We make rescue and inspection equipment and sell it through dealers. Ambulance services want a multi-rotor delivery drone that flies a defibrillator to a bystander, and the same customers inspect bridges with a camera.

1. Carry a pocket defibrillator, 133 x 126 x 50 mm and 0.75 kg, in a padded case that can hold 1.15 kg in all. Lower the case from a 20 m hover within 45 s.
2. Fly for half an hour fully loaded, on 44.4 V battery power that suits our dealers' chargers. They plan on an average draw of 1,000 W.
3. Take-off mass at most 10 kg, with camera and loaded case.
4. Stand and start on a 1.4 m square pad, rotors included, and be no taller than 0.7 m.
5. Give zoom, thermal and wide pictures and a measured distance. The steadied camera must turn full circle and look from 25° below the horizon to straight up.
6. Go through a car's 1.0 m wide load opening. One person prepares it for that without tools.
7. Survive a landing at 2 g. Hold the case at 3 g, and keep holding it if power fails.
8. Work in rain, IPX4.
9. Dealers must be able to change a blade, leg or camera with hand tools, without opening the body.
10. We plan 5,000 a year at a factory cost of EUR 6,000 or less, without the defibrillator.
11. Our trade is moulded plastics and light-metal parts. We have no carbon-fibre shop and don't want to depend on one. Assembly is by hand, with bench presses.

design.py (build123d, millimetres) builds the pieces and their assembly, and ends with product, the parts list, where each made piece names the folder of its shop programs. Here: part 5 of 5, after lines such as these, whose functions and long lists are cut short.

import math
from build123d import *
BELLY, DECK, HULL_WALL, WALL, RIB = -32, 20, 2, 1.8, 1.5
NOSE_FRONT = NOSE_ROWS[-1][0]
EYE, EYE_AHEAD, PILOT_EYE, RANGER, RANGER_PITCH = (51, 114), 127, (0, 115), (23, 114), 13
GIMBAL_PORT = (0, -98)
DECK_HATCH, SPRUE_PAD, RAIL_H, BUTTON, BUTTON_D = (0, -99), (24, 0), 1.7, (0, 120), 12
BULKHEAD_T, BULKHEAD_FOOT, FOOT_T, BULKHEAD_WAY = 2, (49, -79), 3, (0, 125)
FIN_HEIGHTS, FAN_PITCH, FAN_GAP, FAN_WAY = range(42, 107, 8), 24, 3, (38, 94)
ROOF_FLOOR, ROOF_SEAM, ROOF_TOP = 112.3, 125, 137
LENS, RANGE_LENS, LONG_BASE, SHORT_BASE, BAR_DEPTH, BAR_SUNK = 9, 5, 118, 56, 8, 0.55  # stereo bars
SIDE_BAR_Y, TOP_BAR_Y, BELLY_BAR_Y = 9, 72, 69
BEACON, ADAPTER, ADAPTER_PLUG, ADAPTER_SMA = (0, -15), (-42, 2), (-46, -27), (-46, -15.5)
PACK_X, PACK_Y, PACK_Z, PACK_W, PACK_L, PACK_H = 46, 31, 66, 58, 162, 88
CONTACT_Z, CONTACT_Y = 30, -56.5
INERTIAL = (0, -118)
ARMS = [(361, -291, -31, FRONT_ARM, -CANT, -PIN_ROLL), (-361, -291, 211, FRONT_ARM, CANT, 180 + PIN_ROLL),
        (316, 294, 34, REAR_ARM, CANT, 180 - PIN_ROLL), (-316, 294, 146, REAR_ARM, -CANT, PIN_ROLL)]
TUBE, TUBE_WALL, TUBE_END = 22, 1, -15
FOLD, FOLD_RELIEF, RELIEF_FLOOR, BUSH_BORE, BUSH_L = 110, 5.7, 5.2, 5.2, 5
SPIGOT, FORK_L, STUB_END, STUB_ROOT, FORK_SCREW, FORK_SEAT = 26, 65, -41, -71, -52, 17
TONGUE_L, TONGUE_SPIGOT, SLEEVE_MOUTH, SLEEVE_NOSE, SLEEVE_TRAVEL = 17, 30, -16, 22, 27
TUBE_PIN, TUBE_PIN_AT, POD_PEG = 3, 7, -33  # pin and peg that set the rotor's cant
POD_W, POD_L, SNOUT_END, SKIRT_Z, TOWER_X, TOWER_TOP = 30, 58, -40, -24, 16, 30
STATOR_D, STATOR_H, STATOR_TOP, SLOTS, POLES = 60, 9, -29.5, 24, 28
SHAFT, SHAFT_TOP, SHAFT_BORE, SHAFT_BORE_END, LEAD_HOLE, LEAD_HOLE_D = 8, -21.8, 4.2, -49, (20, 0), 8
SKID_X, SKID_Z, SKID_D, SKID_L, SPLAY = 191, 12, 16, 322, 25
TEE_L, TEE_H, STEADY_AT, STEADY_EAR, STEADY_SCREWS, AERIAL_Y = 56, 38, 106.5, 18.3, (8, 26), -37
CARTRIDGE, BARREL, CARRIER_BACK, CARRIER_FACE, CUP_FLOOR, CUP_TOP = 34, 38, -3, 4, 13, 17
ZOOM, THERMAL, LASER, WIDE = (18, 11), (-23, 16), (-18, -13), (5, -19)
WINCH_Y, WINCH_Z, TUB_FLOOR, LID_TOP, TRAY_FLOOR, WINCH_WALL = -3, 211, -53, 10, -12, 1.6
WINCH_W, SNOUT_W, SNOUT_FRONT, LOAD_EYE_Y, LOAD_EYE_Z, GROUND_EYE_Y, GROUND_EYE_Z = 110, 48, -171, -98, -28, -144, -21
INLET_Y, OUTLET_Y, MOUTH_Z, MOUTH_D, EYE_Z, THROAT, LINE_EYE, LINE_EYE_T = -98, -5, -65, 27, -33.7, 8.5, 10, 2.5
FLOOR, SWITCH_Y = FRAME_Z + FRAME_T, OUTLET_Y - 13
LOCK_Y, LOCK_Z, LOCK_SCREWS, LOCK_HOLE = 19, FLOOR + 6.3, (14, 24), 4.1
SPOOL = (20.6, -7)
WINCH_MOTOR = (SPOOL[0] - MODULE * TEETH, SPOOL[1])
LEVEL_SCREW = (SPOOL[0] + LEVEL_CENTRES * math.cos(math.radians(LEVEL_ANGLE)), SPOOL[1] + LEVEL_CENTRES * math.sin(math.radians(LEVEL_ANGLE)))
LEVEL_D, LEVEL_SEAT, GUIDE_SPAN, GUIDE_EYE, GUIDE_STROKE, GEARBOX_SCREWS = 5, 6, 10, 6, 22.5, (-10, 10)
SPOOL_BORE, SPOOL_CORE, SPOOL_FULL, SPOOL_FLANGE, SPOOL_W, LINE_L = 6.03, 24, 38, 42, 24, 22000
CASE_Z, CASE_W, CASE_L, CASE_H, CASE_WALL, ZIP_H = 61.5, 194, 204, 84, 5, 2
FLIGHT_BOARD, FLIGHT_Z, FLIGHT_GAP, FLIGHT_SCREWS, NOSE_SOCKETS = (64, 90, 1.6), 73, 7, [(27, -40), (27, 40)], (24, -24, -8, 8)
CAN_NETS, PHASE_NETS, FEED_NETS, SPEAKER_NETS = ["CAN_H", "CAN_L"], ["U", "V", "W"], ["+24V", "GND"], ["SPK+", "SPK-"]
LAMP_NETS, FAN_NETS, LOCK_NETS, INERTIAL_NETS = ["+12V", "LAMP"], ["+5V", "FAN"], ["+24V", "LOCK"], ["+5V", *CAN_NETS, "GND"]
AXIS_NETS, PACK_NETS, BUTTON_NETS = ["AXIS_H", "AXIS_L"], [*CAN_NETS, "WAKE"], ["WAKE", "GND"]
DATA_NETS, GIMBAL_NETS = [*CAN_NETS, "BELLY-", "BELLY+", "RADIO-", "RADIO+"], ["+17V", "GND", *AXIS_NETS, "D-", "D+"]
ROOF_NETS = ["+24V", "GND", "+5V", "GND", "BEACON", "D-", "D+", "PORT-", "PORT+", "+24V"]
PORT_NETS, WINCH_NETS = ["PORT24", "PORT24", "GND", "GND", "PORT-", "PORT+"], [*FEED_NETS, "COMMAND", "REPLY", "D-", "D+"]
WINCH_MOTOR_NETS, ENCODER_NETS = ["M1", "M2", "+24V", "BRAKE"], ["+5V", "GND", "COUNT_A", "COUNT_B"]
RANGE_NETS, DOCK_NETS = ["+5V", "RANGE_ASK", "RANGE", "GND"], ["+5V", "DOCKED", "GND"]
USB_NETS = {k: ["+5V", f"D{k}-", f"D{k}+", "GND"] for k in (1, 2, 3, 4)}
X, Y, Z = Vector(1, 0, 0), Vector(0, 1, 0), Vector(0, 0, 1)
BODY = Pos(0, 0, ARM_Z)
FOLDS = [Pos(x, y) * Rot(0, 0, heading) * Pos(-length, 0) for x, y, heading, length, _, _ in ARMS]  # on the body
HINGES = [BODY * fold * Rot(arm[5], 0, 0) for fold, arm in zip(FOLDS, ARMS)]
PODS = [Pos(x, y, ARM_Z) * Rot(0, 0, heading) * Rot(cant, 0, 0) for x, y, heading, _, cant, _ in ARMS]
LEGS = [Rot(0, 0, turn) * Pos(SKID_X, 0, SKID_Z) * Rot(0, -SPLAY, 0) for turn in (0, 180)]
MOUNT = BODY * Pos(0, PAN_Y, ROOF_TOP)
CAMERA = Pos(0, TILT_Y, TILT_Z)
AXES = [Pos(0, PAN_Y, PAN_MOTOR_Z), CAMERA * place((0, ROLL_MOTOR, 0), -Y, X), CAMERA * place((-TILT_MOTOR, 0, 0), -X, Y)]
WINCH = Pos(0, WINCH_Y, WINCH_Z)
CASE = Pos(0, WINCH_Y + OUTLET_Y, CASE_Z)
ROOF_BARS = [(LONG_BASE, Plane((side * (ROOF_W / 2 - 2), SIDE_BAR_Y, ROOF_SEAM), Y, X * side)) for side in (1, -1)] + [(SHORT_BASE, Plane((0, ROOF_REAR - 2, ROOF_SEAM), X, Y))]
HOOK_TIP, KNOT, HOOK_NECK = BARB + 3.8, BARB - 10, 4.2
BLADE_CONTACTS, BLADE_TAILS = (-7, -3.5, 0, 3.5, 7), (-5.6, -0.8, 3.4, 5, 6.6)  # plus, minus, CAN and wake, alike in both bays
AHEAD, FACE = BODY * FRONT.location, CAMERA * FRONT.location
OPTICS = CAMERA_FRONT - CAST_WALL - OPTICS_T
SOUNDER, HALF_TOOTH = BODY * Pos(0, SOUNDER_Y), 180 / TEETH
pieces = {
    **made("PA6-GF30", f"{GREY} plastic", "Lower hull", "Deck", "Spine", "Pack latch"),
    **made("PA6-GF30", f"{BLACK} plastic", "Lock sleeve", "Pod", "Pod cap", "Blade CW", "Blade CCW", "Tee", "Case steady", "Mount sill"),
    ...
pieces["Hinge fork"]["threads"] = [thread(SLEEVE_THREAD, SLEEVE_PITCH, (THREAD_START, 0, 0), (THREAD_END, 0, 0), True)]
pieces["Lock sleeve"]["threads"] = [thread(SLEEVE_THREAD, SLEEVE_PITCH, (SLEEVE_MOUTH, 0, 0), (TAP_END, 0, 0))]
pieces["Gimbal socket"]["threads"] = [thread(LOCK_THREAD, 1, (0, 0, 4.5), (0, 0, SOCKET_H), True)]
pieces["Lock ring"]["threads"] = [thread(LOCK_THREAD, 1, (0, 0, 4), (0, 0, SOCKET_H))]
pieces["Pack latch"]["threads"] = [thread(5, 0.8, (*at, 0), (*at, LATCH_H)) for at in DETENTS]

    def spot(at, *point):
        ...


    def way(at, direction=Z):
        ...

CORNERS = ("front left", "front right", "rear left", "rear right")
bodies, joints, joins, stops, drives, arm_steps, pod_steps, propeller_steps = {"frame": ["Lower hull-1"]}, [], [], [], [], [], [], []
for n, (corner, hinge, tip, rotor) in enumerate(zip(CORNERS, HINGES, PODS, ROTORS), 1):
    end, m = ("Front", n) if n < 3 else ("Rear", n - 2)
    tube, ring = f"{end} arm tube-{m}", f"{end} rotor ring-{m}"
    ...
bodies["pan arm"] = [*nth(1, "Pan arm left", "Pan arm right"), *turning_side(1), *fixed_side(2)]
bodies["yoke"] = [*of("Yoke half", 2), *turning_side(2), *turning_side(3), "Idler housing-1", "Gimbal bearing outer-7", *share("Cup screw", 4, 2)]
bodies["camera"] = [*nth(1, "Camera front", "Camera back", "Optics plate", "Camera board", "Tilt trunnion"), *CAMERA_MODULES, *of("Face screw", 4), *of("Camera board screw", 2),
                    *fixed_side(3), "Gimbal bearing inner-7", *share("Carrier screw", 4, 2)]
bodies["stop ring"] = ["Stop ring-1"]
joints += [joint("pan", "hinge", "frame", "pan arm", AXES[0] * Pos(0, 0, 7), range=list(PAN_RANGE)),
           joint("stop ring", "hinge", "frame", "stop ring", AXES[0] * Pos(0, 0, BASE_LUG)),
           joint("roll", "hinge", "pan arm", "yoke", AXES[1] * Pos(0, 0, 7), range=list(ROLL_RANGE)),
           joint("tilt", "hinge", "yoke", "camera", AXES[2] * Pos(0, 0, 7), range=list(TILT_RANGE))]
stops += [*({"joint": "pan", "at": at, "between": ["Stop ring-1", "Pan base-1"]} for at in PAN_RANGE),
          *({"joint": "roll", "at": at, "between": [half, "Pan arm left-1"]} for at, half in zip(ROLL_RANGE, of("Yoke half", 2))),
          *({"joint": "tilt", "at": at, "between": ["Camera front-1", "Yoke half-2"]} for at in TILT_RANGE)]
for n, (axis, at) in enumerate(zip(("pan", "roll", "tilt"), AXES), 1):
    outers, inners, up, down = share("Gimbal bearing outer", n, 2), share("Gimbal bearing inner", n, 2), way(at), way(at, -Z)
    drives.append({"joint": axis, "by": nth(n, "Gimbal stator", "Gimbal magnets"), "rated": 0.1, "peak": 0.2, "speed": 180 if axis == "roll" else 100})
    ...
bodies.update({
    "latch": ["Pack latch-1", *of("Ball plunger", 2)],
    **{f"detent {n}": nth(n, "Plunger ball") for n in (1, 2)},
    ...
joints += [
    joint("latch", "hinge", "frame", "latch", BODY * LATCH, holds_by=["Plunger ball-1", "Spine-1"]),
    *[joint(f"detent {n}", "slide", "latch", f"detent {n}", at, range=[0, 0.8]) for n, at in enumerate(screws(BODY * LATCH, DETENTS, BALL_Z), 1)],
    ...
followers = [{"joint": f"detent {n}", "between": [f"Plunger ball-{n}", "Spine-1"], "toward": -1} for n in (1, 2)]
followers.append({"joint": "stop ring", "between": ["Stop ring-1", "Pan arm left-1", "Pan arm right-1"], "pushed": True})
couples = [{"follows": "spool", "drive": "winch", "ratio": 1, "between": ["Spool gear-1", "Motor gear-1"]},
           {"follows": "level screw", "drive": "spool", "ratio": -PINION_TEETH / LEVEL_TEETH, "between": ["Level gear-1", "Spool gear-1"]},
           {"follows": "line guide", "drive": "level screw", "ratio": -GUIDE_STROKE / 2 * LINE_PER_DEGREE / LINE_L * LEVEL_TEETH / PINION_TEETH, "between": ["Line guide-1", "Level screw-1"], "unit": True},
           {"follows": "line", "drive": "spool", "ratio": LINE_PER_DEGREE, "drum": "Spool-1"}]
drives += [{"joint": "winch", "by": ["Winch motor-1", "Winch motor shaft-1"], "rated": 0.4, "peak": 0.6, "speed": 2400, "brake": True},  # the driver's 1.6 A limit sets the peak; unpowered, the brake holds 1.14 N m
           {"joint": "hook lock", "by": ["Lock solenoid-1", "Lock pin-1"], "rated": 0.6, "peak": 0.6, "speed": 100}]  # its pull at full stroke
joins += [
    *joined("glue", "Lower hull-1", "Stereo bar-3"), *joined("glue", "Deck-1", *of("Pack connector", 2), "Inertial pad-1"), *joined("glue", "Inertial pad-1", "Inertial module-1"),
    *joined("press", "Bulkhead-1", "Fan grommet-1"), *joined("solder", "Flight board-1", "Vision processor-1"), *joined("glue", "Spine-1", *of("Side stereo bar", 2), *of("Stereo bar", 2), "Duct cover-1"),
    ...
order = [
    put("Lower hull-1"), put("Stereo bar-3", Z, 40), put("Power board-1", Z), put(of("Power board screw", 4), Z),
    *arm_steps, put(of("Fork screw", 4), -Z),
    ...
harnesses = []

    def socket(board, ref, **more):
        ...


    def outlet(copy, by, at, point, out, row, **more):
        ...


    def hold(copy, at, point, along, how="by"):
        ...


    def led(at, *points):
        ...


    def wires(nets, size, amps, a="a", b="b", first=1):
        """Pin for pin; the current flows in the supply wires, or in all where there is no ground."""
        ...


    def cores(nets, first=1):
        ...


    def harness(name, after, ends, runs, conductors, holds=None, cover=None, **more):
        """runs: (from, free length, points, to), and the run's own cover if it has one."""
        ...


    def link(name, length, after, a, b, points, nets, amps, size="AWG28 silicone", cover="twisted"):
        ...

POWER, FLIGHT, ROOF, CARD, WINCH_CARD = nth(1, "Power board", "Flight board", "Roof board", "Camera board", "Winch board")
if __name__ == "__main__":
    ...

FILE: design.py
    for n, (corner, fold, hinge, tip) in enumerate(zip(CORNERS, FOLDS, HINGES, PODS), 1):
        esc, root, m = f"Speed controller-{n}", BODY * fold, (n - 1) % 2 + 1
        end, aerial, feed = (-1, f"Link antenna-{m}", -1) if n < 3 else (1, f"Satellite antenna-{m}", 16)
        mouth = led(root, (-FORK_L - 24, 0, -2))
        harness(f"{corner} arm", f"@{corner} arm",
                {"supply": socket(POWER, f"J1{n}", fitted_in_place=True), "bus": socket(POWER, f"J2{n}"), "radio": socket(POWER, f"J3{n}", exit=[(-1) ** n, 0, 0]),
                 "inlet": socket(esc, "J1", out=way(tip)), "node": socket(esc, "J3"), "aerial": outlet(aerial, "solder", tip, (TOWER_X, 0, TOWER_TOP + feed), -Z, Y)},
                [("supply", 68, mouth, "root"), ("bus", 80, mouth, "root"), ("radio", 100, led(BODY, (0, 64 * end, -5)) + mouth, "root"),
                 ("root", ARMS[n - 1][3] + 70, led(hinge, (-30, 3, 0), (0, 0, 0), (TONGUE_L + TUBE_PIN_AT, -5.2, 0), (60, 0, 0)), "tip", "braid"),
                 ("tip", 31, [], "inlet"), ("tip", 38, led(tip, (-4, -2, 1)), "node"), ("tip", feed + 83, led(tip, (-4, 5, 3), (8, 8, -4), (16, 2, 6)), "aerial")],
                [[f"ARM{n}>VBAT", "supply.2", "inlet.1", "AWG18 silicone red", 5.5], ["GND>RETURN", "supply.1", "inlet.2", "AWG18 silicone black", 5.5]],
                {"root": hold(f"Fork bush-{n}", root, (BUSH_L / 2 - FORK_L, 0, 0), X), "tip": hold(f"Tube bush-{n}", tip, (TUBE_END - BUSH_L / 2, 0, 0), X)},
                cables=[{"kind": "coax", "d": 1.13, "from": "radio", "to": "aerial"}, {"kind": "2x0.08 twisted pair", "d": 1.5, "from": "bus", "to": "node", "cores": cores(CAN_NETS)}])
        link(f"{corner} phases", 35, f"Speed controller-{n}", outlet(f"Stator-{n}", "lead", tip, (LEAD_HOLE[0] + 1.5, 0, STATOR_TOP + 1.8), Z, Y, pitch=2), socket(esc, "J2", out=way(tip)),
             led(tip, (20.5, 0, -20), (16, 0, -11)), PHASE_NETS, 9, "AWG20 silicone", None)
        link(f"{corner} lamp", 28, f"@{corner} lamp", socket(esc, "J4"), socket(f"Lamp board-{n}", "J1"), led(tip, (7, 3, -2)), LAMP_NETS, 0.03)
    for n, side in ((1, 1), (2, -1)):
        tails = {str(k): spot(BODY, side * PACK_X + x, CONTACT_Y, DECK - 3) for k, x in enumerate(BLADE_TAILS, 1)}
        harness(f"pack {n}", "Power board screw-1",
                {"pack": outlet(f"Pack connector-{n}", "solder", BODY, (side * PACK_X, CONTACT_Y, DECK - 3), -Z, X, pins=tails), "inlet": socket(POWER, f"J{n}"), "bus": socket(POWER, f"J{n + 2}")},
                [("pack", 101, led(BODY, (side * 32, -45, 2), (side * 20, -15, 0)), "inlet"), ("pack", 80, led(BODY, (side * 46, -48, -8), (side * 42, -32, 8)), "bus")],
                [["VBAT", "pack.1", "inlet.1", "AWG12 silicone red", 23], ["GND", "pack.2", "inlet.2", "AWG12 silicone black", 23], *wires(PACK_NETS, "AWG28 silicone", 0.02, "pack", "bus", 3)])
    link("power button", 135, "Power board screw-1", socket(POWER, "J9", keyed="blue housing"), outlet("Power button-1", "solder", BODY, (*BUTTON, DECK - 15), -Z, X, pitch=5),
         led(BODY, (0, 40, 8), (10, 70, 10), (0, 100, -6)), BUTTON_NETS, 0.02)
    link("belly bar", 50, "Power board screw-1", socket(POWER, "J8"), outlet("Stereo bar-3", "JST SH 4", BODY, (0, BELLY_BAR_Y, BELLY + HULL_WALL + BAR_DEPTH), Z, X),
         led(BODY, (0, 56, 0)), ["+5V", "BELLY-", "BELLY+", "GND"], 0.15)
    link("speaker", 146, "Speaker-1", socket(POWER, "J7", keyed="red housing"), outlet("Speaker-1", "solder", SOUNDER, (18, 0, 0), -X, Y, pitch=4), led(BODY, (0, -56, 0), (0, -90, -8), (0, -128, 0), (0, -136, 0), (0, -148, 0)),
         SPEAKER_NETS, 0.5, "AWG26 silicone")
    for name, source, sink, x, nets, amps, size in (("flight supply", "J5", "J1", -7, FEED_NETS, 2.7, "AWG22 silicone"), ("flight data", "J6", "J2", 7, DATA_NETS, 0.02, "AWG28 silicone")):
        link(name, 110, "Power board screw-1", socket(POWER, source), socket(FLIGHT, sink, after="Bulkhead screw-1"), led(BODY, (x, -50, 5), (x, -88, 8), (x, -101, 20), (x, -100, 34)), nets, amps, size)
    link("fan", 65, "Flight board screw-1", outlet("Fan-1", "lead", BODY, (6, -62, PACK_Z + 15), Z, Y, pitch=1), socket(FLIGHT, "J9", fitted_in_place=True),
         led(BODY, (14, -61, 93), (31, -61, FAN_WAY[1]), (FAN_WAY[0], -71, FAN_WAY[1])), FAN_NETS, 0.2)
    link("inertial module", 42, "Inertial module-1", socket(FLIGHT, "J10"), outlet("Inertial module-1", "lead", BODY, (14, INERTIAL[1], 36), X, Z, pitch=1), led(BODY, (25, -106, 40)), INERTIAL_NETS, 0.1)
    NOSE_UNITS = [("left eye", "Vision camera-1", EYE, EYE_AHEAD - 12), ("right eye", "Vision camera-2", (-EYE[0], EYE[1]), EYE_AHEAD - 12),
                  ("pilot camera", "Pilot camera-1", PILOT_EYE, NOSE_FRONT - 16), ("front rangefinder", "Front rangefinder-1", RANGER, NOSE_FRONT - 8)]
    for k, ((name, copy, at, back), x) in enumerate(zip(NOSE_UNITS, NOSE_SOCKETS), 1):
        link(name, 88, "Inertial module-1", socket(FLIGHT, f"J{k + 2}", keyed="numbered flag"), outlet(copy, "JST SH 4", AHEAD, (*at, back - WALL), -Z, X, keyed="numbered flag"),
             led(AHEAD, (1.2 * x, 76, 104), (1.2 * x, 90, 112), (0.9 * at[0], 105, 100)), USB_NETS[k], 0.1)
    link("gimbal port", 70, "Inertial module-1", socket(FLIGHT, "J7"), outlet("Gimbal port-1", "JST GH 6", BODY, (*GIMBAL_PORT, ROOF_TOP - 6.4), -Z, X),
         led(BODY, (-14, -97, 98), (-24, -97, 110), (-10, -98, 117)), [*GIMBAL_NETS[:4], "VIDEO-", "VIDEO+"], 0.7)
    link("roof", 60, "Roof board screw-1", socket(FLIGHT, "J8"), socket(ROOF, "J1"), led(BODY, (0, -74, BULKHEAD_WAY[1]), (0, -50, BULKHEAD_WAY[1])), ROOF_NETS, 0.8, "AWG26 silicone")
    BAR_BACKS = [tuple(plane.offset(-BAR_SUNK - BAR_DEPTH).origin) for _, plane in ROOF_BARS]
    ROOF_UNITS = [("left bar", "Side stereo bar-1", BAR_BACKS[0], -X, Y, (36, -2, 128), 33), ("right bar", "Side stereo bar-2", BAR_BACKS[1], X, Y, (-38, -4, 119), 33),
                  ("rear bar", "Stereo bar-1", BAR_BACKS[2], -Y, X, (12, TOP_BAR_Y, 120), 80), ("top bar", "Stereo bar-2", (0, TOP_BAR_Y, ROOF_SEAM), -Z, X, (-12, 60, 118), 62)]
    for k, (name, copy, at, out, row, point, length) in enumerate(ROOF_UNITS, 1):
        link(name, length, "Roof board screw-1", socket(ROOF, f"J{k + 1}", keyed="numbered flag"), outlet(copy, "JST SH 4", BODY, at, out, row), led(BODY, point), USB_NETS[k], 0.15)
    link("payload port", 80, "Roof board screw-1", socket(ROOF, "J6"), outlet("Payload adapter-1", "JST GH 6", BODY, (ADAPTER[0] + 5, ADAPTER[1], ROOF_TOP - 3), -Z, Y),
         led(BODY, (-40, 20, 126), (-28, 24, 131), (-14, 12, 131), (-28, 2, 129)), PORT_NETS, 0.7)

    def through(n):
        """From a driver's second socket round into its hollow shaft."""
        return led(AXES[n], (6, 0, -13), (0, 0, -7), (0, 0, CUP_TOP - 2))

    def driver_socket(n, ref):
        return socket(f"Gimbal driver-{n}", ref, keyed=f"{'white' if ref == 'J1' else 'black'} housing", fitted_in_place=ref == "J2")

    def axis_link(name, length, after, a, b, points, amps):
        """Supply and CAN as fine wires that twist freely, the video pair as two micro coaxes."""
        harness(name, after, {"a": a, "b": b}, [("a", length, points, "b")], wires(GIMBAL_NETS[:4], "AWG30 PTFE", amps),
                cables=[{"kind": "coax", "d": 0.38, "from": "a", "to": "b", "cores": [core]} for core in cores(GIMBAL_NETS[4:], 5)])

    link("gimbal feed", 50, "Carrier screw-1", outlet("Gimbal port-1", "JST GH 6", BODY, (*GIMBAL_PORT, ROOF_TOP + 1.6), Z, X, after="@gimbal"), driver_socket(1, "J1"),
         led(MOUNT, (0, 14, 14), (-3, 0, 25)), GIMBAL_NETS, 0.7, cover="sleeve")
    axis_link("pan", 200, "@pan drive", driver_socket(1, "J2"), driver_socket(2, "J1"), through(0) + led(AXES[0], (0, 10, 20.5), (0, 28, 19), (0, 81, 57), (0, 86, 92), (-6, 88, 104)), 0.6)
    axis_link("roll and tilt", 205, "@tilt motor", {**driver_socket(2, "J2"), "after": "@roll motor"}, driver_socket(3, "J1"),
              through(1) + led(CAMERA, (-10, 67, 0), (-40, 70, 0), (-58, 54, 0), (-62, 20, 0), (-63, 8, 0)) + led(AXES[2], (0, 0, CUP_TOP - 2), (0, 0, -7), (-6, 0, -13)), 0.5)
    link("camera", 35, "@tilt motor", driver_socket(3, "J2"), socket(CARD, "J1"), led(CAMERA, (-23, 20, 6)), GIMBAL_NETS, 0.4, "AWG30 silicone")
    SENSORS = [("Zoom camera-1", (ZOOM[0] - 19, 26 - OPTICS, ZOOM[1] + 8), -X, Z, [(-17, -8, 23)], 32), ("Thermal camera-1", (THERMAL[0], 21 - OPTICS, THERMAL[1]), Y, X, [(-21, -8, 14)], 22),
               ("Laser rangefinder-1", (LASER[0], 20 - OPTICS, LASER[1]), Y, X, [(-20, -9, -6)], 26), ("Wide camera-1", (WIDE[0], 8 - OPTICS, WIDE[1]), Y, X, [(-17, -4, -15), (-11, -10, -24), (2, -21, -25)], 55)]
    for k, (copy, at, out, row, points, length) in enumerate(SENSORS, 1):
        link(copy[:-2].lower(), length, "Camera board screw-1", socket(CARD, f"J{k + 1}", keyed="numbered flag"), outlet(copy, "JST SH 4", CAMERA, at, out, row, keyed="numbered flag"),
             led(CAMERA, *points), USB_NETS[k], 0.6 if k == 1 else 0.2, "AWG30 silicone")

    link("load camera", 18, "Winch board screw-1", socket(WINCH_CARD, "J2", keyed="numbered flag"), outlet("Load camera-1", "JST SH 4", WINCH, (0, LOAD_EYE_Y, LOAD_EYE_Z + WINCH_WALL + 10), Z, X),
         [], ["+5V", "D-", "D+", "GND"], 0.15)
    link("ground rangefinder", 65, "Winch board screw-1", socket(WINCH_CARD, "J3", keyed="numbered flag"), outlet("Ground rangefinder-1", "JST SH 4", WINCH, (0, GROUND_EYE_Y, GROUND_EYE_Z + WINCH_WALL + 9), Z, X),
         led(WINCH, (8, -130, 2)), RANGE_NETS, 0.1)
    harness("winch motor", "Winch board screw-1", {"a": socket(WINCH_CARD, "J4"), "b": outlet("Winch motor-1", "lead", WINCH, (41, WINCH_MOTOR[0] - 11, WINCH_MOTOR[1]), -Y, Z, pitch=1.2)},
            [("a", 40, led(WINCH, (36, -45, -3)), "b")], [[*wire[:4], 1.1 if wire[0][0] == "M" else 0.13] for wire in wires(WINCH_MOTOR_NETS, "AWG26 silicone", 0)])
    link("winch encoder", 50, "Winch board screw-1", socket(WINCH_CARD, "J7", keyed="numbered flag"), outlet("Winch motor-1", "lead", WINCH, (37, WINCH_MOTOR[0] - 11, WINCH_MOTOR[1]), -Y, Z, pitch=1),
         led(WINCH, (8, -35.5, -1), (22, -38, -7), (32, -38, -7)), ENCODER_NETS, 0.02)
    harness("hook lock", "Winch board screw-1", {"a": socket(WINCH_CARD, "J5"), "b": outlet("Lock solenoid-1", "lead", WINCH, (6, LOCK_Y, FLOOR + 5), X, Z, pitch=1)},
            [("a", 75, led(WINCH, (-4, -35, -1), (2, -38, -9), (8, -38, -22), (12, -29, -42)), "floor"), ("floor", 38, led(WINCH, (13, 10, FLOOR + 4)), "b")], wires(LOCK_NETS, "AWG28 silicone", 0.13),
            {"floor": {**hold("Winch frame-1", WINCH, (12.5, -14, FLOOR + 1.1), Y, "tape"), "after": "Lock solenoid-1"}})
    link("end switch", 65, "Winch board screw-1", socket(WINCH_CARD, "J6"), outlet("End switch-1", "lead", WINCH, (0, SWITCH_Y - 3.5, FLOOR + 5), -Y, X, pitch=1),
         led(WINCH, (-13, -35, -1), (-10, -38, -9), (-5, -38, -22), (0, -32, -41)), DOCK_NETS, 0.02, cover=None)
    harness("winch cable", "Winch board screw-1",
            {"plug": outlet("Payload adapter-1", "push-pull 6", BODY, (*ADAPTER_PLUG, ROOF_TOP + 22), Z, X, drawn="Adapter plug-1", after="Adapter plug-1", amps=2.5),
             "a": {"by": "strip", "at": spot(WINCH, 4 - SNOUT_W / 2, INLET_Y, 0), "along": [1, 0, 0]}, "b": socket(WINCH_CARD, "J1", fitted_in_place=True)},
            [("plug", 268, led(BODY, (-59, -14, 178), (-88, -4, 152), (-96, -4, 102), (-95, -30, 45), (-85, -52, 12)), "side"), ("side", 112, led(WINCH, (-62, -66, 12), (-56, -90, -2), (-32, INLET_Y, 0)), "a"), ("a", 15, [], "b")],
            wires(WINCH_NETS, "AWG24", 1.4)[:2] + wires(WINCH_NETS, "AWG28", 0.02)[2:], {"side": {**hold("Lower hull-1", BODY, (-62.5, -55, -8), -Z, "tape"), "after": "Adapter plug-1"}},
            cables=[{"kind": "6x0.08 screened cable", "d": 3.8, "from": "plug", "to": "a",
                     "cores": [[*core[:3], f"{core[3]} 0.2 mm2", 1.4] for core in cores(FEED_NETS)] + cores(WINCH_NETS[2:], 3)}])
    harness("leg aerial", "Adapter plug-1",
            {"a": outlet("Payload adapter-1", "SMA", BODY, (*ADAPTER_SMA, ROOF_TOP + 15), Z, X), "b": outlet("Leg aerial-1", "solder", Pos(-SKID_X, AERIAL_Y, SKID_Z), (0, 0, 28), Z, X)},
            [("a", 316, led(BODY, (-60, -4, 182), (-84, 6, 142), (-86, 4, 82), (-80, -16, 20), (-92, -20, -40)), "upper"), ("upper", 121, led(LEGS[1], (0, 17.5, 130), (0, 17.5, 100)), "lower"), ("lower", 61, [], "b")], [],
            {name: hold("Strut-2", LEGS[1], (0, TUBE / 2 + 1.6, z), -Z, "tie") for name, z in (("upper", 195), ("lower", 75))}, cables=[{"kind": "coax", "d": 2.8, "from": "a", "to": "b"}])

    def spin(turns):
        return {f"{corner} rotor": hand * 360 * turns for corner, hand in zip(CORNERS, (-1, 1, 1, -1))}

    product = {
        "name": "Delivery quadcopter with gimbal camera, winch and defibrillator case",
        "yearly": 5000,
        "pieces": pieces, "bodies": bodies, "joins": joins, "joints": joints, "stops": stops, "couples": couples, "followers": followers, "drives": drives, "order": order, "harnesses": harnesses,
        # Rails: 44.4 V (52.8 V full) from the two packs, 23 A in a hover and 66 A for seconds. Each has a 35 A fuse, switches itself on through its precharge
        #   when the power button wakes it (harnesses "power button" and "pack"), and takes the rotors' braking current back.
        #   24 V 3 A from the power board, behind a 3 A fuse; 17 V behind a 1 A fuse and 5 V 3 A from the flight board; 24 V behind a 2 A fuse from the roof board to the winch.
        # Rotors: sensorless speed controllers, harnesses "arm" (15 A fuse; 5.5 A, 16 A for seconds) and "phases" (7 A rms in a hover, 9 A at rated torque); they also switch the lamps.
        # Gimbal motors and encoders: gimbal drivers on a CAN bus of their own, "gimbal feed", "pan", "roll and tilt"; each takes 0.09 A at rated torque and 0.35 A at the peak.
        #   The four sensors and the gyro: camera board, "camera".
        # Winch motor and brake, encoder, hook lock, end switch, load camera, ground rangefinder: winch board, "winch cable" and a harness each.
        # Fan, inertial module and the nose's sensors: flight board. Stereo bars: roof board; belly bar and speaker: power board; a harness each.
        # Stop: in flight by radio, over CAN to rotors and gimbal and over the serial line to the winch, whose brake then falls in; on the ground the power button cuts both packs.
        "cables": [{"d": 0.8, "finish": "white plastic", "through": [
            ["frame", spot(WINCH, 0, SPOOL[0] - SPOOL_FULL / 2 - 0.5, SPOOL[1]), [0, 0, -1]], ["line guide", spot(WINCH, 0, LEVEL_SCREW[0] - GUIDE_EYE, LEVEL_SCREW[1]), [0, 0, -1]],
            ["frame", spot(WINCH, 0, OUTLET_Y, EYE_Z), [0, 0, -1]], ["load", spot(CASE, 0, 0, CASE_H / 2 + KNOT), [0, 0, -1]]]}],
        "tools": [{"on": "Hook-1", "at": spot(CASE), "payload_kg": 1.15}],  # in the case: 1.5 kg on the line
        "balances": True,
        "show": [{"move": spin(2), "seconds": 0.8, "steady": True, "light": True},
                 {"move": {**spin(5), "pan": 150, "tilt": 80, "roll": 25, "hook lock": 4}, "seconds": 1.4, "steady": True},
                 {"move": {**spin(9), "pan": -60, "tilt": -25, "roll": -25, "winch": 720}, "seconds": 2, "steady": True},
                 {"move": {**spin(13), "pan": 0, "tilt": 0, "roll": 0, "winch": 0}, "seconds": 1.8, "steady": True},
                 {"move": {**spin(14), "hook lock": 0}, "seconds": 0.4, "steady": True}],
        "spec": {"grams": 9000, "volts": 44.4, "watts": 1000, "run_hours": 0.5,  # take-off mass with camera, winch and case
                 "loads": [{"on": "Motor bell-1", "newtons": 45, "way": [0, 0, 1]}, {"on": "Skid-1", "newtons": 90, "way": [0, 0, 1]},
                           {"on": "Case lug-1", "newtons": 45, "way": [0, 0, -1]}]},  # full thrust, a landing at 2 g, the load at 3 g
    }
